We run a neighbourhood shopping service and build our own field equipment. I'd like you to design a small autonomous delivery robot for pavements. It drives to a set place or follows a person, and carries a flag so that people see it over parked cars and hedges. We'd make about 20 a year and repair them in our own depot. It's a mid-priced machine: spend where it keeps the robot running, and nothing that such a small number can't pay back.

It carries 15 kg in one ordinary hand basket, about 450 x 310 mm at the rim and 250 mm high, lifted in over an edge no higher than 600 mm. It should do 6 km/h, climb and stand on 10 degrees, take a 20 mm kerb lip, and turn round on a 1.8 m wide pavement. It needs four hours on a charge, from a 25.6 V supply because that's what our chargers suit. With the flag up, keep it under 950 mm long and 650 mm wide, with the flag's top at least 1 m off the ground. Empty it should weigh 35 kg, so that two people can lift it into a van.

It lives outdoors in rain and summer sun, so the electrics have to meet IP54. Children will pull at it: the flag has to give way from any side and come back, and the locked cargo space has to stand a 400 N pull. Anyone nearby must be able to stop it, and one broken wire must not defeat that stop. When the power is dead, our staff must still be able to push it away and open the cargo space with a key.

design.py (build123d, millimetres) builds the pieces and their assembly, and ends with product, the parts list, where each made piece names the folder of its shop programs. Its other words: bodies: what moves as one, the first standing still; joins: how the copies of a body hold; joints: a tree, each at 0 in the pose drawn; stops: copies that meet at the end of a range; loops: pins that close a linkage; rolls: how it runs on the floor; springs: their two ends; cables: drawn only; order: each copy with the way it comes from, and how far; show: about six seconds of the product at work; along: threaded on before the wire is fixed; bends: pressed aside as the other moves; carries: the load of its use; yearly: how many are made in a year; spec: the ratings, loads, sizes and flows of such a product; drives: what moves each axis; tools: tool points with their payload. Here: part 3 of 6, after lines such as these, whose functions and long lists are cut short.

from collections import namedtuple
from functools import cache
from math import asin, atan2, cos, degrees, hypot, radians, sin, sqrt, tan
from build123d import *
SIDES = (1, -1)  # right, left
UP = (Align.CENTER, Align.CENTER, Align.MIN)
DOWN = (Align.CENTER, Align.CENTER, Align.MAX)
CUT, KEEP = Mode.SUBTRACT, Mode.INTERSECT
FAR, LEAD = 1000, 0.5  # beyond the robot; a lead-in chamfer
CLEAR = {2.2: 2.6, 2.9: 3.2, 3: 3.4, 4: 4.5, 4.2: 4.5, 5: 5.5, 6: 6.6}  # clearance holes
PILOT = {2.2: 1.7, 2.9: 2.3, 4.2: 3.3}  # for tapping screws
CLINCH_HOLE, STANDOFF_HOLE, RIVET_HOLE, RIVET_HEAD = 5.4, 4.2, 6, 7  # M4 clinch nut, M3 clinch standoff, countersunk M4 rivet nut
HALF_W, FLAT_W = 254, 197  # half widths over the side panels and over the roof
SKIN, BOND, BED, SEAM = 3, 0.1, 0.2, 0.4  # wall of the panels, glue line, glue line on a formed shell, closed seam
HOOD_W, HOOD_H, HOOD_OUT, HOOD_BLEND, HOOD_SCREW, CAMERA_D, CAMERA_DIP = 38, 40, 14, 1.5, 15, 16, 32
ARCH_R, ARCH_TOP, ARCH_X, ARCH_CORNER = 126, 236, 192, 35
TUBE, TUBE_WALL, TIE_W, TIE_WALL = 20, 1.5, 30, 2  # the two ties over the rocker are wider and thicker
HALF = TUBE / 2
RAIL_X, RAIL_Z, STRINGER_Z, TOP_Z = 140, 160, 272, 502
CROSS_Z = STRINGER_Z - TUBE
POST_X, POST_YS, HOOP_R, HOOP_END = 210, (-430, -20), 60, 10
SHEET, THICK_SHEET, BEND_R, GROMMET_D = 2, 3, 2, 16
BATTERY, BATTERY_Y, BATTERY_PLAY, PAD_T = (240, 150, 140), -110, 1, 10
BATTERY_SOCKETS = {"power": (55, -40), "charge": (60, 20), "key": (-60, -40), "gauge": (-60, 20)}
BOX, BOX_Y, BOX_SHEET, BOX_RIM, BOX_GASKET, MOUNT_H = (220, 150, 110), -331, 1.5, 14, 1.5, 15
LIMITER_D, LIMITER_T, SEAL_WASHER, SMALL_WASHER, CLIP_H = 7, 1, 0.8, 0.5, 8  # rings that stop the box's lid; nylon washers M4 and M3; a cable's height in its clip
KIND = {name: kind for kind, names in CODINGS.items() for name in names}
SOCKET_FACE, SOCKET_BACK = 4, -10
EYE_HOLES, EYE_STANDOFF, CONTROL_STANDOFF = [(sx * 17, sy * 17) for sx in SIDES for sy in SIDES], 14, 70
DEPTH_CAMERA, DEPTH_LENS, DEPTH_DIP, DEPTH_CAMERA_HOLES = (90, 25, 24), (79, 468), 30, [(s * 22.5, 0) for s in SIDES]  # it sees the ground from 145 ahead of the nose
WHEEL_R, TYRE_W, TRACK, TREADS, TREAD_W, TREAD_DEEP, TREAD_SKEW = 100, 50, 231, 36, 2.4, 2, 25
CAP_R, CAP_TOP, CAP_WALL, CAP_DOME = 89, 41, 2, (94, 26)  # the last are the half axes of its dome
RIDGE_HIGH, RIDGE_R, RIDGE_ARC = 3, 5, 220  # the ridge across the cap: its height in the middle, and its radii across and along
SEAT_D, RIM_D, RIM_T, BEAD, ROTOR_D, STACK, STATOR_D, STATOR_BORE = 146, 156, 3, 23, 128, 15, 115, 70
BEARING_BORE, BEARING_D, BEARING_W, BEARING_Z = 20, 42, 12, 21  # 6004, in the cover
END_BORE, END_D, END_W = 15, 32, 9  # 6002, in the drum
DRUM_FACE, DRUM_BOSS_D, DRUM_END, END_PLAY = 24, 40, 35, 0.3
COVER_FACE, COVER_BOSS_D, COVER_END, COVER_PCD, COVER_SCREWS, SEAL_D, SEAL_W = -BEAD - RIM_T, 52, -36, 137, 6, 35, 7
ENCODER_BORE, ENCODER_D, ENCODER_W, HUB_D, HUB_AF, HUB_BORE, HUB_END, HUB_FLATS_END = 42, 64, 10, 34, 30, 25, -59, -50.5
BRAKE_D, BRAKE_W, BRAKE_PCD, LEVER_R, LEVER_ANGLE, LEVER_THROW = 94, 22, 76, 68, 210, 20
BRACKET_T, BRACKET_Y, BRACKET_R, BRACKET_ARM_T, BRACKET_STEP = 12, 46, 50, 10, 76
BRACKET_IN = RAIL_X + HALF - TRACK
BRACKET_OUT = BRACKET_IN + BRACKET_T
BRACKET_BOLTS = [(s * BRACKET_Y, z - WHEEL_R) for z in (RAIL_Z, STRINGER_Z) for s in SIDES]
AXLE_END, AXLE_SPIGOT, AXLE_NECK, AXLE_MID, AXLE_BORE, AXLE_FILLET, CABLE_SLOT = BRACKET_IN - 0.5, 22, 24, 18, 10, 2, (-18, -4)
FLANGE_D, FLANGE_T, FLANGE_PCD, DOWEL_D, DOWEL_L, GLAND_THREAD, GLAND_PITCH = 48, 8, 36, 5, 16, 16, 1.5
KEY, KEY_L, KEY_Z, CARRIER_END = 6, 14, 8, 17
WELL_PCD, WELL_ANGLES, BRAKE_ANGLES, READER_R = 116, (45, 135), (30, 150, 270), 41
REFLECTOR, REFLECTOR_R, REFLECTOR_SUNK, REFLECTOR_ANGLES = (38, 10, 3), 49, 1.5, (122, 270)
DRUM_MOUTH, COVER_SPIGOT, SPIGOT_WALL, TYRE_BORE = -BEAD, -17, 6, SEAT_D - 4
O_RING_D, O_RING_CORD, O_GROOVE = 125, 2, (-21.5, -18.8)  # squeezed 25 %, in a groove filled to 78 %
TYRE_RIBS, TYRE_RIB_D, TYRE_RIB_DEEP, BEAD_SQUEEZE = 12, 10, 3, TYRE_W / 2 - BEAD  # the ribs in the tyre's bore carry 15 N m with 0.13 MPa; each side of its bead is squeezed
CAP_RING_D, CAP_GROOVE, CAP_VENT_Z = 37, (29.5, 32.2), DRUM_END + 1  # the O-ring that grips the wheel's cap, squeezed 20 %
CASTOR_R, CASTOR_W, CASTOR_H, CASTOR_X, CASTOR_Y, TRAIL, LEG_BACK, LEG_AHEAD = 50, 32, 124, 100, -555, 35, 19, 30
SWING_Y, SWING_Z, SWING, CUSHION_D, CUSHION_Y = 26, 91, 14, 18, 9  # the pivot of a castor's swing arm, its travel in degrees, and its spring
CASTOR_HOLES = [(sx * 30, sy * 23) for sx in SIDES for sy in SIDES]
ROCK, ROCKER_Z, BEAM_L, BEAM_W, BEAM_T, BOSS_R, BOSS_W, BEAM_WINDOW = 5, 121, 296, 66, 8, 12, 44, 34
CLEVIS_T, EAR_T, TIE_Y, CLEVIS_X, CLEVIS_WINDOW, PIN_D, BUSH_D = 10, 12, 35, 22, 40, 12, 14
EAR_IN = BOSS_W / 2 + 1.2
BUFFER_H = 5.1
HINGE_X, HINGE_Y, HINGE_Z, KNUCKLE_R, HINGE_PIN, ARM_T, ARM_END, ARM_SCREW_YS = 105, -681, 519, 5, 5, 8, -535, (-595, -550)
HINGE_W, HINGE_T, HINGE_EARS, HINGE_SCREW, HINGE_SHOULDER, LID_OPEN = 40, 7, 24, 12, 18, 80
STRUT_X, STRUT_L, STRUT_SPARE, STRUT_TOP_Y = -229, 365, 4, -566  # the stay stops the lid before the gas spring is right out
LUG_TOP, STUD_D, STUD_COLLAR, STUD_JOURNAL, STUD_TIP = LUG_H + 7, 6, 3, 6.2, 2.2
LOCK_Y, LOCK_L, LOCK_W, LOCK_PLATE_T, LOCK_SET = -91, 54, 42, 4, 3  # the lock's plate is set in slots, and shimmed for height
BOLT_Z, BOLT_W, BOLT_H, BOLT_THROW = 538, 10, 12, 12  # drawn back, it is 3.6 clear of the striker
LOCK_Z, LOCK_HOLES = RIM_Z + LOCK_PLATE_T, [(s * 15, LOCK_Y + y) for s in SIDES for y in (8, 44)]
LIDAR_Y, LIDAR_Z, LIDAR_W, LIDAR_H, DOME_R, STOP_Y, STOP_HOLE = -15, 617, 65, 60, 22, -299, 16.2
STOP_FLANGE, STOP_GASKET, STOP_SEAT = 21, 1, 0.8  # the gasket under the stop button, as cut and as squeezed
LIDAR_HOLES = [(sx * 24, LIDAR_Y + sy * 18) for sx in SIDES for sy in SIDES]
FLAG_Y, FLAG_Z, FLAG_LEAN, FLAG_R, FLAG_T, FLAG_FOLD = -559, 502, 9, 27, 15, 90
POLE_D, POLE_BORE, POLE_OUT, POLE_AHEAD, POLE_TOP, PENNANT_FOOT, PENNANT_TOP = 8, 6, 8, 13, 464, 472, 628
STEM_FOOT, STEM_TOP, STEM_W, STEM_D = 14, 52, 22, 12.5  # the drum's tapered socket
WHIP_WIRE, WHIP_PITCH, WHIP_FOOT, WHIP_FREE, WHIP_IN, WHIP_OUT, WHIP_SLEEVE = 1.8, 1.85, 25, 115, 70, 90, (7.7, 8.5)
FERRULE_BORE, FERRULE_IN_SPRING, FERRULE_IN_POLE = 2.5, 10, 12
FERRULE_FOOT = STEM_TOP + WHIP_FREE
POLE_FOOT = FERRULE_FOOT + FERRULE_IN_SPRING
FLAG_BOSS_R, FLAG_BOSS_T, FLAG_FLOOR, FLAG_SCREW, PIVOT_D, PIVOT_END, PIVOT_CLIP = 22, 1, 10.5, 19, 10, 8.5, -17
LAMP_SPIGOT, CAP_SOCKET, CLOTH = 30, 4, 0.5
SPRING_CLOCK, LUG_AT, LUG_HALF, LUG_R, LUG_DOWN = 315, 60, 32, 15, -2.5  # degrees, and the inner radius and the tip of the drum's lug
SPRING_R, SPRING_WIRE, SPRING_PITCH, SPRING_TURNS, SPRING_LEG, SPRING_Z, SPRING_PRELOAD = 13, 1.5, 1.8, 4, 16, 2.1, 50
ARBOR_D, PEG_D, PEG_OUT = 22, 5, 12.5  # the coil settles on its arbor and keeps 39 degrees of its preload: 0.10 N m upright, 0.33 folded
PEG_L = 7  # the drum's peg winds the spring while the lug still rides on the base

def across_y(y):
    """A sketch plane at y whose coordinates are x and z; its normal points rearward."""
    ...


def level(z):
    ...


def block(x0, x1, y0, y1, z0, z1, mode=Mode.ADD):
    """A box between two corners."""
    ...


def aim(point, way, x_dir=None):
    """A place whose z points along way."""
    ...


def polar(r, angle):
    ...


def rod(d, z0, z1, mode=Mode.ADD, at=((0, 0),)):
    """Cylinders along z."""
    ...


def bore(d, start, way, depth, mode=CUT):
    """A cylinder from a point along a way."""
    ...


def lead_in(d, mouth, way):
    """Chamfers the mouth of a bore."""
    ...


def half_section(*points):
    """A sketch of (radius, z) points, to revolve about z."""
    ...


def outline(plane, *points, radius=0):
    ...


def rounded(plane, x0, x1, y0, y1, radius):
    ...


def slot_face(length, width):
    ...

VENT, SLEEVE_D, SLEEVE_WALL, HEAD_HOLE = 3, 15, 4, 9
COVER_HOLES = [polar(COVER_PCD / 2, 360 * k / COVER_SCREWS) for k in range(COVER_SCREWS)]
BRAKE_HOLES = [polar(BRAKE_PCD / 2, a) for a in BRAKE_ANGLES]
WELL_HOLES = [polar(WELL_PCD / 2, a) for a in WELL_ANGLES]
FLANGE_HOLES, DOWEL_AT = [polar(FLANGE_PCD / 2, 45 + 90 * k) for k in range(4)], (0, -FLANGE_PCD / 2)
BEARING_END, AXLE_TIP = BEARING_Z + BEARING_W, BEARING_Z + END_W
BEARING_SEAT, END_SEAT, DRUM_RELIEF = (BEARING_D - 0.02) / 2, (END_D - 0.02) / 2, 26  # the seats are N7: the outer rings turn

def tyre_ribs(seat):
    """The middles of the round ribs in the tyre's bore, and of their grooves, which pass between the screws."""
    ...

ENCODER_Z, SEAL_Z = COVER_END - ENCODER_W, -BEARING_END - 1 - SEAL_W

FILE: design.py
COVER_OUTSIDE = [(HUB_D / 2 - 1, HUB_END), (HUB_D / 2, HUB_END + 1), (HUB_D / 2, ENCODER_Z), (ENCODER_BORE / 2 - LEAD, ENCODER_Z), (ENCODER_BORE / 2, ENCODER_Z + LEAD), (ENCODER_BORE / 2, COVER_END),
                 (COVER_BOSS_D / 2, COVER_END), (COVER_BOSS_D / 2, COVER_FACE), (RIM_D / 2 - LEAD, COVER_FACE), (RIM_D / 2, COVER_FACE + LEAD)]
COVER_SPIGOT_LINE = [(ROTOR_D / 2 - 0.03 - LEAD, COVER_SPIGOT), (ROTOR_D / 2 - 0.03, COVER_SPIGOT - LEAD), (ROTOR_D / 2 - 0.03, -BEAD), (RIM_D / 2, -BEAD)]
COVER_INSIDE = [(ROTOR_D / 2 - SPIGOT_WALL, COVER_SPIGOT), (ROTOR_D / 2 - SPIGOT_WALL, -BEARING_Z), (BEARING_SEAT + LEAD, -BEARING_Z), (BEARING_SEAT, -BEARING_Z - LEAD), (BEARING_SEAT, -BEARING_END),
                (SEAL_D / 2 + LEAD, -BEARING_END), (SEAL_D / 2, -BEARING_END - LEAD), (SEAL_D / 2, SEAL_Z), (HUB_BORE / 2, SEAL_Z), (HUB_BORE / 2, HUB_END)]


def make_hub_cover():
    """Seats on the drum metal to metal, with an O-ring on its spigot; its hub carries the encoder ring and drives the brake disc by two flats"""
    with BuildPart() as cover:
        revolve(half_section(*COVER_OUTSIDE, *reversed(COVER_SPIGOT_LINE), *COVER_INSIDE))
        add(ring(O_RING_D, ROTOR_D, *O_GROOVE), mode=CUT)
        rod(CLEAR[4], COVER_FACE, 0, CUT, COVER_HOLES)
        for s in SIDES:
            block(s * HUB_AF / 2, s * HUB_D, -HUB_D, HUB_D, HUB_END, HUB_FLATS_END, CUT)
    return cover.part


FLANGE_FACE, CARRIER_WEB, BREAK = BRACKET_OUT + FLANGE_T, -2, 0.3

AXLE_INBOARD = [(AXLE_SPIGOT / 2 - LEAD, AXLE_END), (AXLE_SPIGOT / 2 - 0.015, AXLE_END + LEAD), (AXLE_SPIGOT / 2 - 0.015, BRACKET_OUT), (FLANGE_D / 2, BRACKET_OUT)]
AXLE_OUTBOARD = [(END_BORE / 2 - LEAD, AXLE_TIP), (END_BORE / 2, AXLE_TIP - LEAD), (END_BORE / 2, BEARING_Z - END_PLAY), (AXLE_MID / 2 - BREAK, BEARING_Z - END_PLAY), (AXLE_MID / 2, BEARING_Z - END_PLAY - 1),
                 (AXLE_MID / 2, CARRIER_WEB), (BEARING_BORE / 2 - BREAK, CARRIER_WEB), (BEARING_BORE / 2, CARRIER_WEB - 1), (BEARING_BORE / 2, -BEARING_END),
                 (AXLE_NECK / 2 - BREAK, -BEARING_END), (AXLE_NECK / 2, -BEARING_END - 1), (AXLE_NECK / 2, FLANGE_FACE), (FLANGE_D / 2 - LEAD, FLANGE_FACE), (FLANGE_D / 2, FLANGE_FACE - LEAD)]
AXLE_BORE_END, GLAND_DEEP, KEY_DEEP, SLOT_W = -8, 13, 3.5, 7
CIRCLIP_D, CIRCLIP_T, CIRCLIP_GROOVE = 19, 1.2, (-BEARING_Z, 1.3 - BEARING_Z)  # DIN 471 20


def make_axle():
    """Stands still, bolted to the bracket by its flange. The motor's lead comes in through a gland, and its cores leave by the slot"""
    with BuildPart() as axle:
        revolve(half_section((AXLE_BORE / 2, AXLE_END), *AXLE_INBOARD, *reversed(AXLE_OUTBOARD), (0, AXLE_TIP), (0, AXLE_BORE_END + 0.3 * AXLE_BORE), (AXLE_BORE / 2, AXLE_BORE_END)))
        fillet(axle.edges().filter_by(GeomType.CIRCLE).filter_by_position(Axis.Z, FLANGE_FACE - BOND, FLANGE_FACE + BOND).filter_by(lambda e: abs(e.radius - AXLE_NECK / 2) < BOND), AXLE_FILLET)
        rod(GLAND_THREAD, AXLE_END, AXLE_END + GLAND_DEEP, CUT)
        add(ring(CIRCLIP_D, AXLE_NECK, *CIRCLIP_GROOVE), mode=CUT)
        rod(6, BRACKET_OUT, FLANGE_FACE, CUT, FLANGE_HOLES)
        rod(DOWEL_D - 0.02, BRACKET_OUT, FLANGE_FACE, CUT, [DOWEL_AT])
        with BuildSketch(Plane.XZ):
            with Locations((0, sum(CABLE_SLOT) / 2)):
                SlotOverall(CABLE_SLOT[1] - CABLE_SLOT[0], SLOT_W, rotation=90)
        extrude(amount=-AXLE_MID, mode=CUT)
        with BuildSketch(Plane.XZ.offset(AXLE_MID / 2 - KEY_DEEP)):
            with Locations((0, KEY_Z)):
                SlotOverall(KEY_L, KEY, rotation=90)
        extrude(amount=AXLE_MID, mode=CUT)
    return axle.part


CARRIER_HOLE, CARRIER_HOLES, KEYWAY_TO = 15, [polar(21.5, 60 * k) for k in range(6)], AXLE_MID / 2 + KEY - KEY_DEEP + 0.3
CARRIER_BORE = AXLE_MID - 0.05  # pressed on, against the shoulder; the key carries the torque
CARRIER_OUTSIDE = [(STATOR_BORE / 2 - LEAD, -STACK), (STATOR_BORE / 2, LEAD - STACK), (STATOR_BORE / 2, STACK), (STATOR_BORE / 2 + 2, STACK), (STATOR_BORE / 2 + 2, CARRIER_END)]
CARRIER_INSIDE = [(STATOR_BORE / 2 - 4, -STACK), (STATOR_BORE / 2 - 4, CARRIER_WEB), (AXLE_MID / 2 + BREAK, CARRIER_WEB), (CARRIER_BORE / 2, CARRIER_WEB + BREAK), (CARRIER_BORE / 2, CARRIER_END)]


def make_stator_carrier():
    """The motor's cores pass over its inner rim to the ends of the windings"""
    with BuildPart() as carrier:
        revolve(half_section(*CARRIER_OUTSIDE, *reversed(CARRIER_INSIDE)))
        rod(CARRIER_HOLE, CARRIER_WEB, CARRIER_END, CUT, CARRIER_HOLES)
        block(-KEY / 2, KEY / 2, -KEYWAY_TO, 0, -STACK, CARRIER_END, CUT)
    return carrier.part


def motor_bracket_outline():
    """A plate that carries the axle and the brake, with two arms, which pass a cross member on their way up to the stringer."""
    top, out, fork = STRINGER_Z - WHEEL_R + HALF, BRACKET_Y + HALF, CROSS_Z - WHEEL_R - 16
    with BuildSketch() as shape:
        Polygon((-out - 4, 8), (out + 4, 8), (out + 4, 42), (out, 52), (out, top), (out - TUBE, top), (out - TUBE, fork), (TUBE - out, fork), (TUBE - out, top), (-out, top), (-out, 52), (-out - 4, 42), align=None)
        fillet(shape.vertices(), 7)
        with BuildSketch(mode=Mode.ADD):
            with BuildLine():
                ThreePointArc((-BRACKET_R, 0), (0, -BRACKET_R), (BRACKET_R, 0))
                Polyline((BRACKET_R, 0), (out + 4, 16), (-out - 4, 16), (-BRACKET_R, 0))
            make_face()
        fillet(shape.vertices().filter_by_position(Axis.Y, -1, 9), 6)
        add(outline(Plane.XY, (-28, 58), (28, 58), (42, fork - 14), (-42, fork - 14), radius=9), mode=CUT)
    return shape.sketch


def make_motor_bracket():
    with BuildPart() as bracket:
        extrude(level(BRACKET_IN) * motor_bracket_outline(), amount=BRACKET_T, dir=(0, 0, 1))
        block(-FAR, FAR, BRACKET_STEP, FAR, BRACKET_IN + BRACKET_ARM_T, 0, CUT)
        for d, at in ((AXLE_SPIGOT, [(0, 0)]), (DOWEL_D + 0.03, [DOWEL_AT]), (CLEAR[6], FLANGE_HOLES), (6, BRACKET_BOLTS), (CLEAR[4], BRAKE_HOLES + WELL_HOLES)):
            rod(d, BRACKET_IN, BRACKET_OUT, CUT, at)
        lead_in(AXLE_SPIGOT, (0, 0, BRACKET_OUT), (0, 0, -1))
        lead_in(DOWEL_D + 0.03, (*DOWEL_AT, BRACKET_OUT), (0, 0, -1))
    return bracket.part


CAP_MIDDLE = CAP_TOP - CAP_DOME[1]
REFLECTOR_RISE = CAP_DOME[1] * sqrt(1 - (REFLECTOR_R / CAP_DOME[0]) ** 2)
REFLECTOR_TILT = degrees(atan2(REFLECTOR_R * CAP_DOME[1] ** 2, REFLECTOR_RISE * CAP_DOME[0] ** 2))
REFLECTOR_PLACE = Pos(REFLECTOR_R, 0, CAP_MIDDLE + REFLECTOR_RISE) * Rot(0, REFLECTOR_TILT, 0) * Pos(0, 0, -REFLECTOR_SUNK)  # along a radius


def cap_section(inset):
    with BuildSketch(Plane.XZ) as section:
        with Locations((0, CAP_MIDDLE)):
            Ellipse(CAP_DOME[0] - inset, CAP_DOME[1] - inset)
            Rectangle(CAP_R, CAP_TOP, align=(Align.MIN, Align.MIN), mode=KEEP)
    return section.sketch


def make_wheel_cap():
    """A dome over the tyre's shoulder, with a ridge that carries the reflector. It pushes on over the O-ring on the drum's boss, and pulls off for a change of tyre."""
    seat, socket, ridge_z = BEAD + RIM_T, DRUM_BOSS_D / 2 + BOND, CAP_TOP + RIDGE_HIGH - RIDGE_ARC
    with BuildPart() as cap:
        revolve(cap_section(0))
        with BuildSketch(Plane(Pos(0, 0, ridge_z) * Rot(0, -22, 0) * Plane.YZ.location)):
            with Locations((0, RIDGE_ARC - RIDGE_R)):
                Circle(RIDGE_R)
        revolve(axis=Axis((0, 0, ridge_z), (0, 1, 0)), revolution_arc=44)
        with BuildPart(mode=CUT):  # hollow, but for the socket, a rib that seats on the rim ring, and a pad under the reflector
            revolve(cap_section(CAP_WALL))
            revolve(half_section((socket, CAP_TOP), (socket, seat + 1), (socket + 1, seat), (socket + SKIN, seat), (socket + SKIN, CAP_TOP)), mode=CUT)
            add(ring(RIM_D - 2 * SKIN, RIM_D - 1, seat, CAP_TOP), mode=CUT)
            extrude(REFLECTOR_PLACE * Pos(0, 0, -CAP_WALL) * slot_face(REFLECTOR[0] + 4, REFLECTOR[1] + 4), amount=2 * SKIN, mode=CUT)
        extrude(REFLECTOR_PLACE * slot_face(REFLECTOR[0] + 0.5, REFLECTOR[1] + 0.5), amount=2 * SKIN, mode=CUT)
        bore(VENT, (0, 0, CAP_VENT_Z), (0, 1, 0), socket + SKIN + 1)  # lets the air out of the socket, behind the O-ring
    return cap.part


def make_reflector():
    with BuildPart() as reflector:
        extrude(slot_face(*REFLECTOR[:2]), amount=REFLECTOR[2])
        fillet(reflector.edges().group_by(Axis.Z)[-1], REFLECTOR[2] - REFLECTOR_SUNK)
    return reflector.part


# ---------------------------------------------------------------- castor rocker; the origin is on its pin

BEAM_FOOT, BOSS_FOOT = CASTOR_H - ROCKER_Z, -BOSS_R
BEAM_TOP = BEAM_FOOT + BEAM_T
BEAM_HOLES = [(s * CASTOR_X + x, y) for s in SIDES for x, y in CASTOR_HOLES]
CLEVIS_TOP = RAIL_Z - HALF - ROCKER_Z
CLEVIS_HOLES = [(sx * CLEVIS_X, sy * TIE_Y) for sx in SIDES for sy in SIDES]
EAR_OUT, EAR_W = EAR_IN + EAR_T, 28


def beam_outline():
    with BuildSketch() as shape:
        half = [(BEAM_L / 2, BEAM_W / 2), (58, BEAM_W / 2), (36, BOSS_W / 2)]
        top = half + [(-x, y) for x, y in reversed(half)]
        Polygon(*top, *[(-x, -y) for x, y in top], align=None)
        fillet(shape.vertices(), 10)
    return shape.sketch


def make_rocker_beam():
    with BuildPart() as beam:
        extrude(level(BEAM_FOOT) * beam_outline(), amount=BEAM_T, dir=(0, 0, 1))
        block(-BOSS_R, BOSS_R, -BOSS_W / 2, BOSS_W / 2, BOSS_FOOT, BEAM_TOP)
        bore(BUSH_D, (0, -BEAM_W, 0), (0, 1, 0), 2 * BEAM_W)
        for s in SIDES:
            lead_in(BUSH_D, (0, s * BOSS_W / 2, 0), (0, -s, 0))
        rod(6, BEAM_FOOT, BEAM_TOP, CUT, BEAM_HOLES)
        rod(BEAM_WINDOW, BEAM_FOOT, BEAM_TOP, CUT, [(s * CASTOR_X, 0) for s in SIDES])
    return beam.part


def make_rocker_clevis():
    with BuildPart() as clevis:
        block(-CLEVIS_X - HALF, CLEVIS_X + HALF, -TIE_Y - HALF, TIE_Y + HALF, CLEVIS_TOP - CLEVIS_T, CLEVIS_TOP)
        for s in SIDES:
            block(-EAR_W / 2, EAR_W / 2, s * EAR_IN, s * EAR_OUT, BOSS_FOOT, CLEVIS_TOP)
        bore(PIN_D, (0, -BEAM_W, 0), (0, 1, 0), 2 * BEAM_W)
        lead_in(PIN_D, (0, EAR_OUT, 0), (0, -1, 0))
        rod(6, 0, CLEVIS_TOP, CUT, CLEVIS_HOLES)
        rod(CLEVIS_WINDOW, 0, CLEVIS_TOP, CUT)
    return clevis.part


PIN_GROOVE = -2 * EAR_OUT - 0.2
ROCKER_PIN = [(PIN_D / 2 - 1, PIN_GROOVE - 5), (PIN_D / 2 - 0.02, PIN_GROOVE - 4), (PIN_D / 2 - 0.02, 0), (9, 0), (9, 3)]


def make_rocker_pin():
    with BuildPart() as pin:
        revolve(half_section((0, PIN_GROOVE - 5), *ROCKER_PIN, (0, 3)))
        revolve(half_section((5, PIN_GROOVE - 1.25), (7, PIN_GROOVE - 1.25), (7, PIN_GROOVE), (5, PIN_GROOVE)), mode=CUT)  # for an E-clip DIN 6799 10
    return pin.part


# ---------------------------------------------------------------- flag

def sector(r0, r1, a0, a1, z):
    with BuildSketch(level(z)) as shape:
        with BuildLine():
            CenterArc((0, 0), r0, a0, a1 - a0)
            CenterArc((0, 0), r1, a0, a1 - a0)
            Line(polar(r0, a0), polar(r1, a0))
            Line(polar(r0, a1), polar(r1, a1))
        make_face()
    return shape.sketch


def spring_peg(way, turn):
    """Where the peg stands that bears on the spring's fixed (-1) or moving (1) leg."""
    point = Vector(SPRING_R + SPRING_WIRE / 2 + PEG_D / 2, way * PEG_OUT).rotate(Axis.Z, SPRING_CLOCK + turn)
    return [(point.X, point.Y)]


FLAG_BACK = POST_X + HALF - HALF_W


def make_flag_base():
    """Sits between the hoop and the side panel, through which its boss stands clear"""
    lug = LUG_AT + FLAG_LEAN
    with BuildPart() as base:
        extrude(rounded(level(FLAG_BACK), -FLAG_R, FLAG_R, -FLAG_R, FLAG_R, 8), amount=-FLAG_BACK - SKIN - BOND)
        rod(2 * FLAG_BOSS_R, -SKIN - BOND, FLAG_BOSS_T)
        extrude(sector(LUG_R - 0.6, FLAG_R, lug - LUG_HALF, lug + LUG_HALF + FLAG_FOLD, -SKIN - BOND), amount=FLAG_T, dir=(0, 0, 1), mode=CUT)  # its ends stop the drum's lug
        rod(PEG_D, FLAG_BOSS_T, SPRING_Z + 2.5, at=spring_peg(-1, FLAG_LEAN))
        add(ring(2 * FLAG_BOSS_R, 2 * FLAG_R, FLAG_BOSS_T, FLAG_T), mode=CUT)  # the peg passes the panel's hole
        rod(PIVOT_D + 0.3, PIVOT_CLIP, FLAG_BOSS_T, CUT)
        block(-10, 10, -FLAG_R, FLAG_R, FLAG_BACK, PIVOT_CLIP, CUT)  # the clip goes in from above, and the lamp's lead down
        rod(PILOT[4.2], FLAG_BACK, FLAG_BACK + 22, CUT, [(s * FLAG_SCREW, 0) for s in SIDES])
    return base.part


LEAD_WAY, LEAD_FLOOR, LEAD_OUT = 4, 12, 10.8  # the way of the lamp's lead through the drum, its floor, and the lead's height over the spring's coil


def make_flag_drum():
    """A disc with a tapered socket for the pole, ahead of its middle."""
    room, gap = FLAG_R - 3, 2 * POLE_OUT - FLAG_T
    with BuildPart() as drum:
        rod(2 * FLAG_R, gap, FLAG_T)
        fillet(drum.edges().group_by(Axis.Z)[-1], 2)
        with BuildSketch(across_y(STEM_FOOT)):
            with Locations((POLE_AHEAD - 1.5, POLE_OUT)):
                Ellipse(STEM_W / 2, (FLAG_T - gap) / 2 - 0.3)
        with BuildSketch(across_y(STEM_TOP)):
            with Locations((POLE_AHEAD, POLE_OUT)):
                Circle(STEM_D / 2)
        loft()
        rod(2 * room, 0, FLAG_FLOOR, CUT)
        rod(ARBOR_D, FLAG_BOSS_T + 0.2, FLAG_FLOOR)
        rod(PEG_D, FLAG_FLOOR - PEG_L, FLAG_FLOOR, at=spring_peg(1, 0))
        for reach, tip in ((room + 1, FLAG_BOSS_T + 0.5), (FLAG_BOSS_R, LUG_DOWN)):  # the lug that stops it
            extrude(sector(LUG_R, reach, LUG_AT - LUG_HALF, LUG_AT + LUG_HALF, tip), amount=FLAG_FLOOR - tip, dir=(0, 0, 1))
        rod(PIVOT_D + 0.1, 0, PIVOT_END, CUT)
        with BuildSketch(level(POLE_OUT - LEAD_WAY / 2)):
            SlotArc(Edge.make_line((0, 0), (POLE_AHEAD, WHIP_FOOT - 5)), LEAD_WAY)
            with Locations((POLE_AHEAD, WHIP_FOOT - 5)):
                Rectangle(LEAD_WAY, 5, align=(Align.CENTER, Align.MIN))
        extrude(amount=LEAD_FLOOR - POLE_OUT + LEAD_WAY / 2, mode=CUT)
        bore(POLE_D + 2 * BOND, (POLE_AHEAD, WHIP_FOOT, POLE_OUT), (0, 1, 0), STEM_TOP)
    return drum.part


def make_whip_spring():
    """Close wound, so its 62 free coils lie shut up to 0.2 N m. Bent 90 degrees they rock on their inner sides and stretch 4.9 mm, which with their own bending takes 0.4 N m:
    350 MPa of shear, 520 with the coil's curvature, in wire that springs back from 825. The pole's weight, held level, is 0.11 N m"""
    r, height = (POLE_D - WHIP_WIRE) / 2, POLE_FOOT - WHIP_FOOT - WHIP_WIRE
    with BuildPart() as spring:
        with BuildLine() as coil:
            Helix(WHIP_PITCH, height, r, center=(0, 0, WHIP_FOOT + WHIP_WIRE / 2))
        with BuildSketch(Plane(coil.line @ 0, z_dir=coil.line % 0)):
            Circle(WHIP_WIRE / 2)
        sweep(path=coil.line, is_frenet=True)
    return spring.part


def make_whip_sleeve():
    """Stretched 4 % over the spring, it keeps water and fingers out of the coils."""
    with BuildPart() as sleeve:
        add(ring(*WHIP_SLEEVE, STEM_TOP, POLE_FOOT))
    return sleeve.part


FERRULE_R, FERRULE_TOP = ((POLE_D - 2 * WHIP_WIRE - BOND) / 2, (POLE_BORE - BOND) / 2), POLE_FOOT + FERRULE_IN_POLE
FERRULE = [(FERRULE_R[0] - 0.3, FERRULE_FOOT), (FERRULE_R[0], FERRULE_FOOT + 0.3), (FERRULE_R[0], POLE_FOOT), (FERRULE_R[1], POLE_FOOT), (FERRULE_R[1], FERRULE_TOP)]


def make_pole_ferrule():
    """Bonded in the spring's top coils and in the pole; the lamp's lead passes through it"""
    with BuildPart() as ferrule:
        revolve(half_section((FERRULE_BORE / 2, FERRULE_FOOT), *FERRULE, (FERRULE_BORE / 2, FERRULE_TOP)))
    return ferrule.part


PIVOT_FOOT, PIVOT_BORE, PIVOT_GROOVE = PIVOT_CLIP - 4, 5, PIVOT_CLIP - 0.1
PIVOT_FLARE = 1.5  # both mouths are countersunk, so that the lamp's lead turns over no edge


def make_flag_pivot():
    r, way = PIVOT_D / 2, PIVOT_BORE / 2
    with BuildPart() as pivot:
        revolve(half_section((way, PIVOT_FOOT + PIVOT_FLARE), (way + PIVOT_FLARE, PIVOT_FOOT), (r - LEAD, PIVOT_FOOT), (r, PIVOT_FOOT + LEAD), (r, PIVOT_END),
                             (way + PIVOT_FLARE, PIVOT_END), (way, PIVOT_END - PIVOT_FLARE)))
        revolve(half_section((4, PIVOT_GROOVE - 1.1), (6, PIVOT_GROOVE - 1.1), (6, PIVOT_GROOVE), (4, PIVOT_GROOVE)), mode=CUT)  # for an E-clip DIN 6799 8
    return pivot.part


SPRING_RISE = SPRING_PITCH * SPRING_TURNS


def make_flag_spring():
    with BuildPart() as spring:
        revolve(rounded(Plane.XZ, SPRING_R - SPRING_WIRE / 2, SPRING_R + SPRING_WIRE / 2, -SPRING_WIRE / 2, SPRING_RISE + SPRING_WIRE / 2, 0.45 * SPRING_WIRE))
        bore(SPRING_WIRE - 0.02, (SPRING_R, 0, 0), (0, -1, 0), SPRING_LEG, Mode.ADD)
        bore(SPRING_WIRE - 0.02, (SPRING_R, 0, SPRING_RISE), (0, 1, 0), SPRING_LEG, Mode.ADD)
    return spring.part


def make_flag_pole():
    """The drum folds it backward; in any other direction the spring at its foot gives way."""
    with BuildPart() as pole:
        rod(POLE_D, POLE_FOOT, POLE_TOP)
        rod(POLE_BORE, POLE_FOOT, POLE_TOP, CUT)
    return pole.part


def make_pole_collar():
    with BuildPart() as collar:
        revolve(half_section((POLE_D / 2 + 0.1, POLE_TOP - 16), (POLE_D / 2 + 1.2, POLE_TOP - 16), (6, POLE_TOP - 8), (6, PENNANT_FOOT), (POLE_D / 2 + 0.1, PENNANT_FOOT)))
    return collar.part


PENNANT_NOSE, PENNANT_HEAD, PENNANT_TIP = 20, 6, (-102, 66)  # its front edge at the foot; half its width at the top; its tip, behind the pole and above the foot
TUCK, TUCK_R, TUCK_FLAT, SLEEVE_R, WAVE, WAVE_R = 160, 0.85, 0.6, POLE_D / 2 + BOND + CLOTH / 2, 14, 40
TUCK_X, TUCK_Y, _ = Vector(TUCK_FLAT, TUCK_R + SLEEVE_R).rotate(Axis.Z, 180 - TUCK)  # from the middle of the first fold to the lamp
PENNANT_START = (PENNANT_NOSE, -TUCK_Y - TUCK_R)
# The cloth from its front edge rearward: a flat, then a fold's radius and angle. It is tucked round the lamp and sewn shut, and hangs in waves.
PENNANT_FOLDS = [(PENNANT_NOSE + TUCK_X, TUCK_R, -TUCK), (TUCK_FLAT, SLEEVE_R, 2 * TUCK), (TUCK_FLAT, TUCK_R, -TUCK), (8, WAVE_R, -WAVE), (14, WAVE_R, 2 * WAVE), (14, WAVE_R, -2 * WAVE)]
PENNANT_OUTLINE = [(PENNANT_NOSE, PENNANT_FOOT), (PENNANT_HEAD, PENNANT_TOP), (-PENNANT_HEAD, PENNANT_TOP), (PENNANT_TIP[0], PENNANT_FOOT + PENNANT_TIP[1]), (-PENNANT_HEAD, PENNANT_FOOT)]


def pennant_line():
    with BuildLine() as middle:
        point, way = Vector(PENNANT_START), Vector(-1, 0)
        for length, radius, angle in PENNANT_FOLDS:
            Line(point, point + way * length)
            fold = JernArc(point + way * length, way, radius, angle)
            point, way = fold @ 1, fold % 1
        Line(point, point + way * 30)
    return middle.wire()


def make_pennant():
    """Translucent coated cloth, lit from inside its sleeve; x points forward."""
    with BuildPart() as pennant:
        with BuildSketch(Plane.YZ.offset(PENNANT_NOSE)):
            with Locations((PENNANT_START[1], (PENNANT_FOOT + PENNANT_TOP) / 2)):
                Rectangle(CLOTH, PENNANT_TOP - PENNANT_FOOT)
        sweep(path=pennant_line())
        extrude(outline(Plane.XZ, *PENNANT_OUTLINE), amount=20, both=True, mode=KEEP)
    return pennant.part


def make_flag_cap():
    with BuildPart() as cap:
        with BuildSketch(Plane.XZ):
            with BuildLine():
                Polyline((0, 7), (0, CAP_SOCKET), (POLE_D / 2 + BOND, CAP_SOCKET), (POLE_D / 2 + BOND, 0), (6, 0), (6, 1))
                TangentArc((0, 7), (6, 1), tangent=(1, 0))
            make_face()
        revolve()
    return cap.part


# ---------------------------------------------------------------- bought: fasteners

def hexagon(af, z0, z1):
    with BuildSketch(level(z0)) as shape:
        RegularPolygon(af / 2, 6, major_radius=False)
    return extrude(shape.sketch, amount=z1 - z0, mode=Mode.PRIVATE)


def ring(bore_d, outside, z0, z1):
    with BuildPart() as part:
        rod(outside, z0, z1)
        rod(bore_d, z0, z1, CUT)
    return part.part


@cache
def cap_screw(d, length):
    head, key = {4: (7, 3), 5: (8.5, 4), 6: (10, 5)}[d]
    with BuildPart() as screw:
        revolve(half_section((0, -length), (0.39 * d, -length), (d / 2, 0.12 * d - length), (d / 2, 0), (head / 2, 0), (head / 2, 0.9 * d), (head / 2 - 0.1 * d, d), (0, d)))
        add(hexagon(key, 0.45 * d, d), mode=CUT)
    return screw.part


@cache
def button_screw(d, length):
    head, key = {3: (5.7, 2), 4: (7.6, 2.5), 5: (9.5, 3), 6: (10.5, 4)}[d]
    with BuildPart() as screw:
        revolve(half_section((0, -length), (0.39 * d, -length), (d / 2, 0.12 * d - length), (d / 2, 0), (head / 2, 0), (head / 2, 0.1 * d), (0.42 * head, 0.3 * d), (0.62 * key, 0.55 * d), (0, 0.55 * d)))
        add(hexagon(key, 0.2 * d, d), mode=CUT)
    return screw.part


@cache
def tapping_screw(d, length):
    head, high = 1.9 * d, 0.8 * d
    with BuildPart() as screw:
        revolve(half_section((0, -length), (0.1 * d, -length), (d / 2, 0.8 * d - length), (d / 2, 0), (head / 2, 0), (head / 2, 0.6 * high), (0.32 * head, high), (0, high)))
        for w, l in ((0.22 * d, d), (d, 0.22 * d)):
            block(-w / 2, w / 2, -l / 2, l / 2, 0.45 * high, high, CUT)
    return screw.part


def make_hinge_pin():
    r = HINGE_PIN / 2 - 0.015
    with BuildPart() as screw:
        revolve(half_section((0, -HINGE_EARS), (1.6, -HINGE_EARS), (2, LEAD - HINGE_EARS), (2, -HINGE_SHOULDER), (r - 0.3, -HINGE_SHOULDER), (r, 0.3 - HINGE_SHOULDER), (r, 0), (3.5, 0), (3.5, 3.6), (3.1, 4), (0, 4)))
        add(hexagon(2.5, 1.5, 4), mode=CUT)
    return screw.part


@cache
def nut(d, af, high):
    with BuildPart() as part:
        add(hexagon(af, 0, high))
        rod(d, 0, high, CUT)
    return part.part


def make_clinch_nut():
    with BuildPart() as part:
        revolve(half_section((2, -0.9), (CLINCH_HOLE / 2, -0.9), (CLINCH_HOLE / 2, 0), (3.95, 0), (3.95, 2), (2, 2)))
    return part.part


def make_clinch_stud():
    with BuildPart() as stud:
        rod(4, 0, 6)
    return stud.part


def e_clip(groove, outside, thick):
    with BuildPart() as clip:
        add(ring(groove, outside, 0, thick))
        block(-0.42 * groove, 0.42 * groove, 0, outside, 0, thick, CUT)
    return clip.part


def make_rivet_nut():
    with BuildPart() as part:
        revolve(half_section((2.35, 0), (RIVET_HEAD / 2, 0), (RIVET_HOLE / 2, -0.5), (RIVET_HOLE / 2, -8.5), (2.6, -9), (2, -9), (2, -4), (2.35, -4)))
    return part.part


def make_control_standoff():
    with BuildPart() as standoff:
        add(hexagon(5.5, 0, CONTROL_STANDOFF))
        rod(3, 0, 8, CUT)
        rod(3, CONTROL_STANDOFF - 8, CONTROL_STANDOFF, CUT)
    return standoff.part


def pivot_stud(journal):
    """Its collar seats on z = 0. With the lid open, its E-clip pulls off, and the eye slides off inside the lid's shoulder."""
    r, groove = STUD_D / 2 - 0.01, STUD_COLLAR + journal
    with BuildPart() as stud:
        revolve(half_section((0, -9.5), (2.5, -9.5), (2.5, 0), (r, 0), (r, groove + STUD_TIP - LEAD), (r - LEAD, groove + STUD_TIP), (0, groove + STUD_TIP)))
        add(hexagon(10, 0, STUD_COLLAR))
        add(ring(5, 2 * STUD_D, groove, groove + 0.75), mode=CUT)  # DIN 6799 5
    return stud.part


def make_circlip():
    inner = CIRCLIP_D / 2
    with BuildPart() as clip:
        with BuildSketch():
            with Locations((0, 0.5)):
                Circle(inner + 2.1)
            with Locations((0, -inner - 1)):
                Rectangle(11.6, 5)
            Circle(inner, mode=CUT)
            with Locations((0, -inner)):
                Rectangle(3.6, 2 * inner, mode=CUT)
            with Locations(*[(s * 3.8, -inner - 1.4) for s in SIDES]):
                Circle(1, mode=CUT)
        extrude(amount=CIRCLIP_T)
    return clip.part


def make_cable_clip():
    """Stands on z = 0; the cables run along y."""
    with BuildPart() as clip:
        block(-7, 7, -7, 7, 0, 2.5)
        bore(13, (0, -3, CLIP_H), (0, 1, 0), 6, Mode.ADD)
        bore(10, (0, -3, CLIP_H), (0, 1, 0), 6)
        block(-0.6, 0.6, -3, 3, CLIP_H, 2 * CLIP_H, CUT)
    return clip.part


def o_ring(d):
    with BuildPart() as seal:
        Torus((d + O_RING_CORD) / 2, O_RING_CORD / 2)
    return seal.part


def dowel(d, length):
    with BuildPart() as pin:
        rod(d, 0, length)
        chamfer(pin.edges().filter_by(GeomType.CIRCLE), 0.4)
    return pin.part


def make_key():
    with BuildPart() as key:
        extrude(slot_face(KEY_L, KEY), amount=KEY)
    return key.part


MOTOR_LEAD, GLAND_L = 8, 25


def make_gland():
    with BuildPart() as gland:
        revolve(half_section((0, -8), (GLAND_THREAD / 2, -8), (GLAND_THREAD / 2, 0), (7.6, 0), (7.6, 6), (10.4, 6), (10.4, 19), (7.6, GLAND_L), (0, GLAND_L)))
        add(hexagon(19, 0, 3.5))
        rod(MOTOR_LEAD, -8, GLAND_L, CUT)
    return gland.part


@cache
def plug_nose(kind, play=0):
    """The room in a socket whose face is z = 0, or, with play, the threaded nose of its plug."""
    deep, insert = kind.deep - (play > 0), kind.thread / 3 + play
    with BuildPart() as nose:
        rod(kind.thread, -deep, 0)
        with BuildSketch(level(-deep)):
            Circle(insert)
            if kind.code:
                with PolarLocations(insert, 2, angular_range=2 * kind.code):
                    Rectangle(kind.thread / 4, 1.2 - 2 * play, mode=CUT)
        extrude(amount=deep - 1.5 + play, mode=CUT)
    return nose.part


@cache
def panel_socket(kind):
    with BuildPart() as socket:
        add(hexagon(kind.flats, 0, SOCKET_FACE))
        rod(kind.panel, SOCKET_BACK, 0)
        add(Pos(0, 0, SOCKET_FACE) * plug_nose(kind), mode=CUT)
    return socket.part


def plug_body(kind, way=1):
    r, collar = kind.grip / 2, kind.thread + 2
    return half_section(*[(x, way * z) for x, z in ((0, 0), (r, 0), (r, collar), (r - 1, collar), (r - 1, kind.length - collar), (0.6 * r, kind.length), (0, kind.length))])


@cache
def cable_plug(kind, angled=False):
    """Seats on z = 0; its lead leaves along z, or along x if it is angled."""
    r = kind.grip / 2
    with BuildPart() as plug:
        add(plug_nose(kind, 0.1))
        if angled:
            rod(kind.grip, 0, kind.elbow + r)
            bore(kind.grip - 2, (0, 0, kind.elbow), (1, 0, 0), 0.75 * kind.length, Mode.ADD)
        else:
            revolve(plug_body(kind))
    return plug.part


@cache
def cable_socket(kind):
    """Takes a plug on z = 0; its lead leaves along -z."""
    with BuildPart() as socket:
        revolve(plug_body(kind, -1))
        add(plug_nose(kind), mode=CUT)
    return socket.part


def make_grommet():
    r = GROMMET_D / 2
    with BuildPart() as grommet:
        revolve(half_section((r - 2, -1.5), (r + 2.5, -1.5), (r + 2.5, 0), (r, 0), (r, SHEET), (r + 2.5, SHEET), (r + 2.5, SHEET + 1.5), (r - 2, SHEET + 1.5)))
    return grommet.part


def make_slot_grommet():
    """Lines the axle's cable slot; its flange lies on z = 0."""
    length = CABLE_SLOT[1] - CABLE_SLOT[0]
    with BuildPart() as grommet:
        extrude(slot_face(length, SLOT_W), amount=-4.5)
        extrude(slot_face(length + 2, SLOT_W + 2), amount=1)
        extrude(slot_face(length - 1.2, SLOT_W - 1.2), amount=5, both=True, mode=CUT)
    return grommet.part


def make_rubber_mount():
    with BuildPart() as mount:
        rod(15, 0, MOUNT_H)
        rod(4, 0, 5, CUT)
        rod(4, MOUNT_H - 5, MOUNT_H, CUT)
    return mount.part


def make_buffer():
    with BuildPart() as buffer:
        Cone(7, 9.5, BUFFER_H, align=DOWN)
    return buffer.part


def make_bush():
    with BuildPart() as bush:
        revolve(half_section((PIN_D / 2 + 0.03, -11), (BUSH_D / 2 - 0.3, -11), (BUSH_D / 2, -10.2), (BUSH_D / 2, 0), (10, 0), (10, 1), (PIN_D / 2 + 0.03, 1)))
    return bush.part

# ---------------------------------------------------------------- bought: running gear

def make_tyre():
    bead = BEAD + BEAD_SQUEEZE
    crown = WHEEL_R - bead  # the middle of its round section
    with BuildPart() as groove:  # one groove of the tread, from beside the middle over the shoulder
        revolve(Rot(0, -10, 0) * outline(Plane.XY, (bead - TREAD_DEEP, -TREAD_W / 2), (bead + 4, -TREAD_W / 2), (bead + 4, TREAD_W / 2), (bead - TREAD_DEEP, TREAD_W / 2)), Axis((0, 0, 0), (0, -1, 0)), 42)
    with BuildPart() as tyre:
        with BuildSketch(Plane.XZ):
            with BuildLine():
                Polyline((crown, bead), (TYRE_BORE / 2, bead), (TYRE_BORE / 2, -bead), (crown, -bead))
                ThreePointArc((crown, -bead), (WHEEL_R, 0), (crown, bead))
            make_face()
        revolve()
        rod(TYRE_RIB_D, -BEAD, BEAD, at=tyre_ribs(TYRE_BORE))
        add(ring(2 * (WHEEL_R - TREAD_DEEP), 2 * WHEEL_R + 2, -TREAD_W / 2, TREAD_W / 2), mode=CUT)
        add([Rot(0, 0, 360 * (k + s / 4) / TREADS) * Pos(crown, 0, 0) * Rot(90 - s * (90 + TREAD_SKEW), 0, 0) * groove.part for k in range(TREADS) for s in SIDES], mode=CUT)
    return tyre.part


SHAFT_SEAL_D = AXLE_NECK  # shaft diameter
SHAFT_SEAL_OD = SEAL_D  # outer diameter, of the housing's bore
SHAFT_SEAL_W = SEAL_W  # width
SHAFT_SEAL_DUST = 0  # dust lips: 0 for type A, 1 for type AS


def make_shaft_seal_seal():
    r, h, w = SHAFT_SEAL_D / 2, (SHAFT_SEAL_OD - SHAFT_SEAL_D) / 2, SHAFT_SEAL_W  # h is the room between shaft and housing
    ring = [(0.93, 0), (1, 0.1), (1, 0.9), (0.93, 1), (0.76, 1), (0.72, 0.95), (0.72, 0.28)]
    # the lip touches the shaft at 0.72 of the width: steep (45 deg) on the oil side, shallow (25 deg) on the air side
    lip = [(0.3, 0.28), (0.25, 0.42), (0.3, 0.56), (0.3, 0.76), (0.36, 0.8), (0.36, 0.88), (0.3, 0.95), (0.23, 0.95), (0, 0.72), (0.205, 0.28), (0.22, 0)]
    with BuildPart() as seal:
        with BuildSketch(Plane.XZ):
            with BuildLine():
                Polyline(*[(r + a * h, b * w) for a, b in ring], *[(r + a * w, b * w) for a, b in lip], close=True)
            make_face()
            with Locations((r + 0.34 * w, 0.66 * w)):
                Circle(0.07 * w)  # the garter spring, in its groove, a little to the air side of the edge
            if SHAFT_SEAL_DUST:
                with BuildLine():
                    Polyline(*[(r + a * w, b * w) for a, b in [(0.25, 0.02), (0.25, 0.2), (0, 0.1), (0, 0.04)]], close=True)
                make_face()
        revolve(axis=Axis.Z)
    return seal.part


def make_stator():
    with BuildPart() as stator:
        rod(STATOR_D, -STACK, STACK)
        with PolarLocations(STATOR_D / 2 - 2, 27):
            Box(6, 2.5, 2 * STACK, mode=CUT)
        with PolarLocations(STATOR_D / 2 - 11, 27, start_angle=180 / 27):  # windings
            Box(13, 8, 2 * STACK + 7)
        rod(STATOR_BORE + 0.04, -STACK, STACK, CUT)
    return stator.part


def make_magnet_ring():
    with BuildPart() as rotor:
        add(ring(STATOR_D + 1.2, ROTOR_D - 0.06, -STACK, STACK))
        with PolarLocations(STATOR_D / 2 + 1, 30):
            Box(4, 1.2, 2 * STACK, mode=CUT)
    return rotor.part


LEVER_GROOVE = (BRAKE_D - 8, 4, 7)


def make_brake_body():
    """Its back is piloted on the axle's flange."""
    d, low, high = LEVER_GROOVE
    with BuildPart() as brake:
        add(ring(HUB_D + 1, BRAKE_D, 0, BRAKE_W))
        rod(FLANGE_D + 0.1, 0, FLANGE_T + 1, CUT)
        rod(71, 11, 18, CUT)
        add(ring(d, 2 * BRAKE_D, low, high), mode=CUT)
        rod(4, 0, 10, CUT, BRAKE_HOLES)
    return brake.part


def make_brake_lever():
    """Turned from under the belly, it lifts the brake and latches, so that the robot can be pushed without power."""
    d, low, high = LEVER_GROOVE
    with BuildPart() as lever:
        with BuildSketch(level(low + 0.2)):
            Circle(BRAKE_D / 2)
            SlotArc(Edge.make_line((0, 0), polar(LEVER_R - 5, LEVER_ANGLE)), 10)
            Circle(d / 2 + 0.2, mode=CUT)
        extrude(amount=high - low - 0.4)
        rod(10, low + 0.2, high + 8, at=[polar(LEVER_R - 5, LEVER_ANGLE)])
    return lever.part


def make_brake_disc():
    with BuildPart() as disc:
        rod(70, 11.4, 17.6)
        with BuildSketch():
            Circle(HUB_D / 2 + 0.15)
            Rectangle(HUB_AF + 0.2, 2 * HUB_D, mode=KEEP)
        extrude(amount=BRAKE_W, mode=CUT)
        chamfer(disc.faces().sort_by(Axis.Z)[-1].inner_wires()[0].edges(), 1)
    return disc.part


READER_Z = ARCH_X + 0.6 - TRACK


def make_encoder_reader():
    with BuildPart() as reader:
        block(-14, 14, ENCODER_D / 2 + 1, READER_R + 5, READER_Z - 8, READER_Z)
        rod(3, READER_Z - 6, READER_Z, CUT, [(s * 10, READER_R) for s in SIDES])
    return reader.part


RACE_R, RACE_Z = 24, -11


def make_castor_plate():
    with BuildPart() as plate:
        with BuildSketch():
            RectangleRounded(77, 64, 7)
            with Locations(*CASTOR_HOLES):
                Circle(CLEAR[6] / 2, mode=CUT)
        extrude(amount=-3)
        revolve(half_section((0, -3), (20, -3), (RACE_R, -6.5), (6, -6.5), (6, -8.8), (9, -8.8), (9, RACE_Z + 0.2), (0, RACE_Z + 0.2)))  # upper race and king pin
    return plate.part


CASTOR_AXLE, CASTOR_PIVOT = (0, -TRAIL, CASTOR_R - CASTOR_H), (0, SWING_Y, SWING_Z - CASTOR_H)
CROWN_Z, ARM_IN, PRESSING, SWING_STOP = -13.5, CASTOR_W / 2 + 3, 2.5, 11.5  # under the fork's crown; inside the arm; their sheet; from the pivot to the fork's front
ARM_TOP = CASTOR_PIVOT[2] + 3


def make_castor_fork():
    """Swivels, and carries the swing arm's pin; the arm's tongue stops on both edges of the window in its front."""
    _, y, z = CASTOR_PIVOT
    inner, front = ARM_IN + PRESSING + 0.5, y + SWING_STOP
    with BuildPart() as fork:
        extrude(outline(Plane.YZ, (-16, RACE_Z), (-16, CROWN_Z), (y - 8, z - 7), (front, z - 7), (front, RACE_Z)), amount=inner + PRESSING, both=True)
        block(-inner, inner, -FAR, front - PRESSING, -FAR, CROWN_Z, CUT)
        block(-11, 11, y, FAR, z - SWING_STOP * tan(radians(SWING)), ARM_TOP, CUT)
        revolve(half_section((6.1, RACE_Z), (RACE_R, RACE_Z), (RACE_R, -7), (6.1, -7)))  # lower race
        rod(18.4, RACE_Z, -8.6, CUT)
        with Locations(aim(CASTOR_PIVOT, (1, 0, 0))):
            Cylinder(4, 2 * inner)
    return fork.part


def make_castor_arm():
    """Two short legs that hold the wheel. Inside the skirt they trail from the fork's pin, so that the wheel gives way up and back, along a kerb's blow."""
    _, y, z = CASTOR_PIVOT
    out = ARM_IN + PRESSING
    with BuildPart() as arm:
        with BuildSketch(Plane.YZ):
            with Locations(CASTOR_AXLE[1:]):
                Circle(10)
            with Locations((-TRAIL - LEG_BACK, z), (LEG_AHEAD - TRAIL, z)):
                Circle(7)
            make_hull()
            SlotArc(Edge.make_line((LEG_AHEAD - TRAIL, z), (y, z)), 14)
        extrude(amount=out, both=True)
        block(-ARM_IN, ARM_IN, -FAR, FAR, -FAR, FAR, CUT)
        block(-ARM_IN, ARM_IN, CUSHION_Y - CUSHION_D / 2, y, z, ARM_TOP)  # the spring's seat
        block(-10, 10, y, y + SWING_STOP + 2.5, z, ARM_TOP)
        with Locations(aim(CASTOR_PIVOT, (1, 0, 0))):
            Cylinder(6.5, 2 * out)
            Cylinder(4.1, 2 * out, mode=CUT)
        with Locations(aim(CASTOR_AXLE, (1, 0, 0))):
            Cylinder(4, 2 * out)
            for s in SIDES:
                add(hexagon(13, s * out, s * (out + 5)))
    return arm.part


def make_castor_spring():
    """19 long when free, it holds the arm on its stop under the loaded robot."""
    with BuildPart() as spring:
        rod(CUSHION_D, 0, CROWN_Z - ARM_TOP)
    return spring.part


def make_castor_wheel():
    with BuildPart() as wheel:
        rod(2 * CASTOR_R, -CASTOR_W / 2, CASTOR_W / 2)
        fillet(wheel.edges().filter_by(GeomType.CIRCLE), 11)
        for s in SIDES:
            rod(68, s * (CASTOR_W / 2 - 5), s * CASTOR_W, CUT)
        rod(24, -CASTOR_W / 2 - 2.8, CASTOR_W / 2 + 2.8)
        rod(8.2, -CASTOR_W, CASTOR_W, CUT)
    return wheel.part


STRUT_BODY, STRUT_EYE = 180, 16


def make_strut_tube():
    """Along x from its eye; the piston stops at the rod's guide."""
    with BuildPart() as part:
        bore(15, (STRUT_EYE, 0, 0), (1, 0, 0), STRUT_BODY, Mode.ADD)
        block(4, STRUT_EYE, -4, 4, -3, 3)
        rod(12, -3, 3)
        rod(6.1, -3, 3, CUT)
        bore(12.2, (STRUT_EYE + 3, 0, 0), (1, 0, 0), STRUT_BODY - 15)
        bore(6.1, (STRUT_EYE + 3, 0, 0), (1, 0, 0), STRUT_BODY)
    return part.part


def make_strut_rod():
    """Along -x from its eye."""
    reach = STRUT_L - STRUT_EYE - STRUT_BODY + 12
    with BuildPart() as part:
        bore(5.98, (-4, 0, 0), (-1, 0, 0), reach - 4, Mode.ADD)
        bore(12, (-reach, 0, 0), (-1, 0, 0), 6, Mode.ADD)
        rod(12, -3, 3)
        rod(6.1, -3, 3, CUT)
    return part.part


# ---------------------------------------------------------------- bought: electrics

def unit(size, holes, radius=4, fins=0):
    """A cased unit that stands on z = 0, with tapped M4 holes underneath."""
    with BuildPart() as case:
        with BuildSketch():
            RectangleRounded(*size[:2], radius)
        extrude(amount=size[2])
        if holes:
            rod(4, 0, 8, CUT, holes)
        if fins:
            with Locations(*[((k - (fins - 1) / 2) * 7, 0, size[2]) for k in range(fins)]):
                Box(4, size[1], 14, mode=CUT)
    return case.part


ON_BATTERY = {name: Pos(x, y, BATTERY[2]) * Rot(0, 0, 0 if x > 0 else 180) for name, (x, y) in BATTERY_SOCKETS.items()}


def make_battery():
    with BuildPart() as pack:
        add(unit(BATTERY, [], 8))
        chamfer(pack.edges().group_by(Axis.Z)[-1], 3)
        for s in SIDES:  # hand holds
            block(s * 88, s * 106, -40, 40, BATTERY[2] - 18, BATTERY[2], CUT)
        for name, place in ON_BATTERY.items():
            add(place * plug_nose(KIND[name]), mode=CUT)
    return pack.part


def standing_unit(size, holes, sockets, fins=0):
    """A unit on edge, with its sockets on top."""
    with BuildPart() as case:
        add(unit(size, holes))
        for name, (x, y) in sockets.items():
            add(Pos(x, y, size[2]) * plug_nose(KIND[name]), mode=CUT)
        if fins:
            with Locations(*[((k - (fins - 1) / 2) * 7, -size[1] / 2) for k in range(fins)]):
                Box(4, 14, size[2], align=UP, mode=CUT)
    return case.part


def make_lock_body():
    wide, low, high = BOLT_W / 2 + 0.1, BOLT_Z - BOLT_H / 2 - 0.1, BOLT_Z + BOLT_H / 2 + 0.1
    with BuildPart() as lock:
        block(-LOCK_W / 2, LOCK_W / 2, LOCK_Y, LOCK_Y + LOCK_L, LOCK_Z, BOLT_Z + 10)
        block(-wide, wide, LOCK_Y, LOCK_Y + 18, low, high, CUT)
        block(-wide - 2, wide + 2, LOCK_Y + 16, LOCK_Y + 20 + BOLT_THROW, low, high, CUT)
        rod(4, LOCK_Z, LOCK_Z + 8, CUT, LOCK_HOLES)
    return lock.part


def make_lock_bolt():
    tip, low, high = LOCK_Y - BOLT_THROW - 1, BOLT_Z - BOLT_H / 2, BOLT_Z + BOLT_H / 2
    with BuildPart() as bolt:
        extrude(outline(Plane.YZ, (tip, low), (LOCK_Y + 16, low), (LOCK_Y + 16, high), (tip + BOLT_H - 1, high), (tip, low + 1)), amount=BOLT_W / 2, both=True)
        block(-BOLT_W / 2 - 2, BOLT_W / 2 + 2, LOCK_Y + 16, LOCK_Y + 20, low, high)
    return bolt.part


def make_lidar():
    with BuildPart() as lidar:
        with BuildSketch(level(LIDAR_Z)):
            with Locations((0, LIDAR_Y)):
                RectangleRounded(LIDAR_W, LIDAR_W, 6)
        extrude(amount=22)
        rod(2 * DOME_R + 5, LIDAR_Z, LIDAR_Z + LIDAR_H - 19, at=[(0, LIDAR_Y)])
        with Locations((0, LIDAR_Y, LIDAR_Z + LIDAR_H - DOME_R)):
            Sphere(DOME_R)
        rod(3, LIDAR_Z, LIDAR_Z + 6, CUT, LIDAR_HOLES)
    return lidar.part


def make_camera():
    """Looks along +z."""
    with BuildPart() as camera:
        revolve(half_section((0, -30), (6, -30), (CAMERA_D / 2, -26), (CAMERA_D / 2, -1.5), (CAMERA_D / 2 - 1.7, -1.5), (CAMERA_D / 2 - 1.7, -0.3), (3, 0.3), (0, 0.4)))
    return camera.part


def make_depth_camera():
    wide, high, deep = DEPTH_CAMERA
    with BuildPart() as camera:
        extrude(slot_face(wide, high), amount=deep)
        rod(9, deep - 1, deep, CUT, [(-30, 0), (-12, 0), (20, 0), (33, 0)])
        rod(3, 0, 5, CUT, DEPTH_CAMERA_HOLES)
    return camera.part


def make_speaker():
    with BuildPart() as speaker:
        revolve(half_section((25, 0), (25, 3), (14, 9), (14, 16), (0, 16), (0, 6), (8, 6), (22, 0)))
    return speaker.part


def led_strip(length):
    """Lamps on +z."""
    with BuildPart() as strip:
        Box(10, length, 1, align=UP)
        with GridLocations(0, 6, 1, int(length // 6) - 1):
            Box(3.5, 3, 2.4, align=UP)
    return strip.part


def make_flag_lamp():
    with BuildPart() as lamp:
        rod(POLE_D, POLE_TOP, PENNANT_TOP + CAP_SOCKET)
        rod(POLE_BORE - BOND, POLE_TOP - LAMP_SPIGOT, POLE_TOP)
    return lamp.part


def make_stop_body():
    with BuildPart() as body:
        revolve(half_section((4.1, 2), (STOP_FLANGE / 2, 2), (STOP_FLANGE / 2, 0), (8, 0), (8, -11), (7.5, -11), (7.5, -30), (0, -30), (0, -8), (5.1, -8), (5.1, -2), (4.1, -2)))
    return body.part


def make_stop_head():
    with BuildPart() as head:
        with BuildSketch(Plane.XZ):
            with BuildLine():
                Polyline((0, 14.5), (0, -4), (5, -4), (5, -2), (4, -2), (4, 6), (11, 6), (14.5, 9), (14.5, 12))
                TangentArc((0, 14.5), (14.5, 12), tangent=(1, 0))
            make_face()
        revolve()
    return head.part
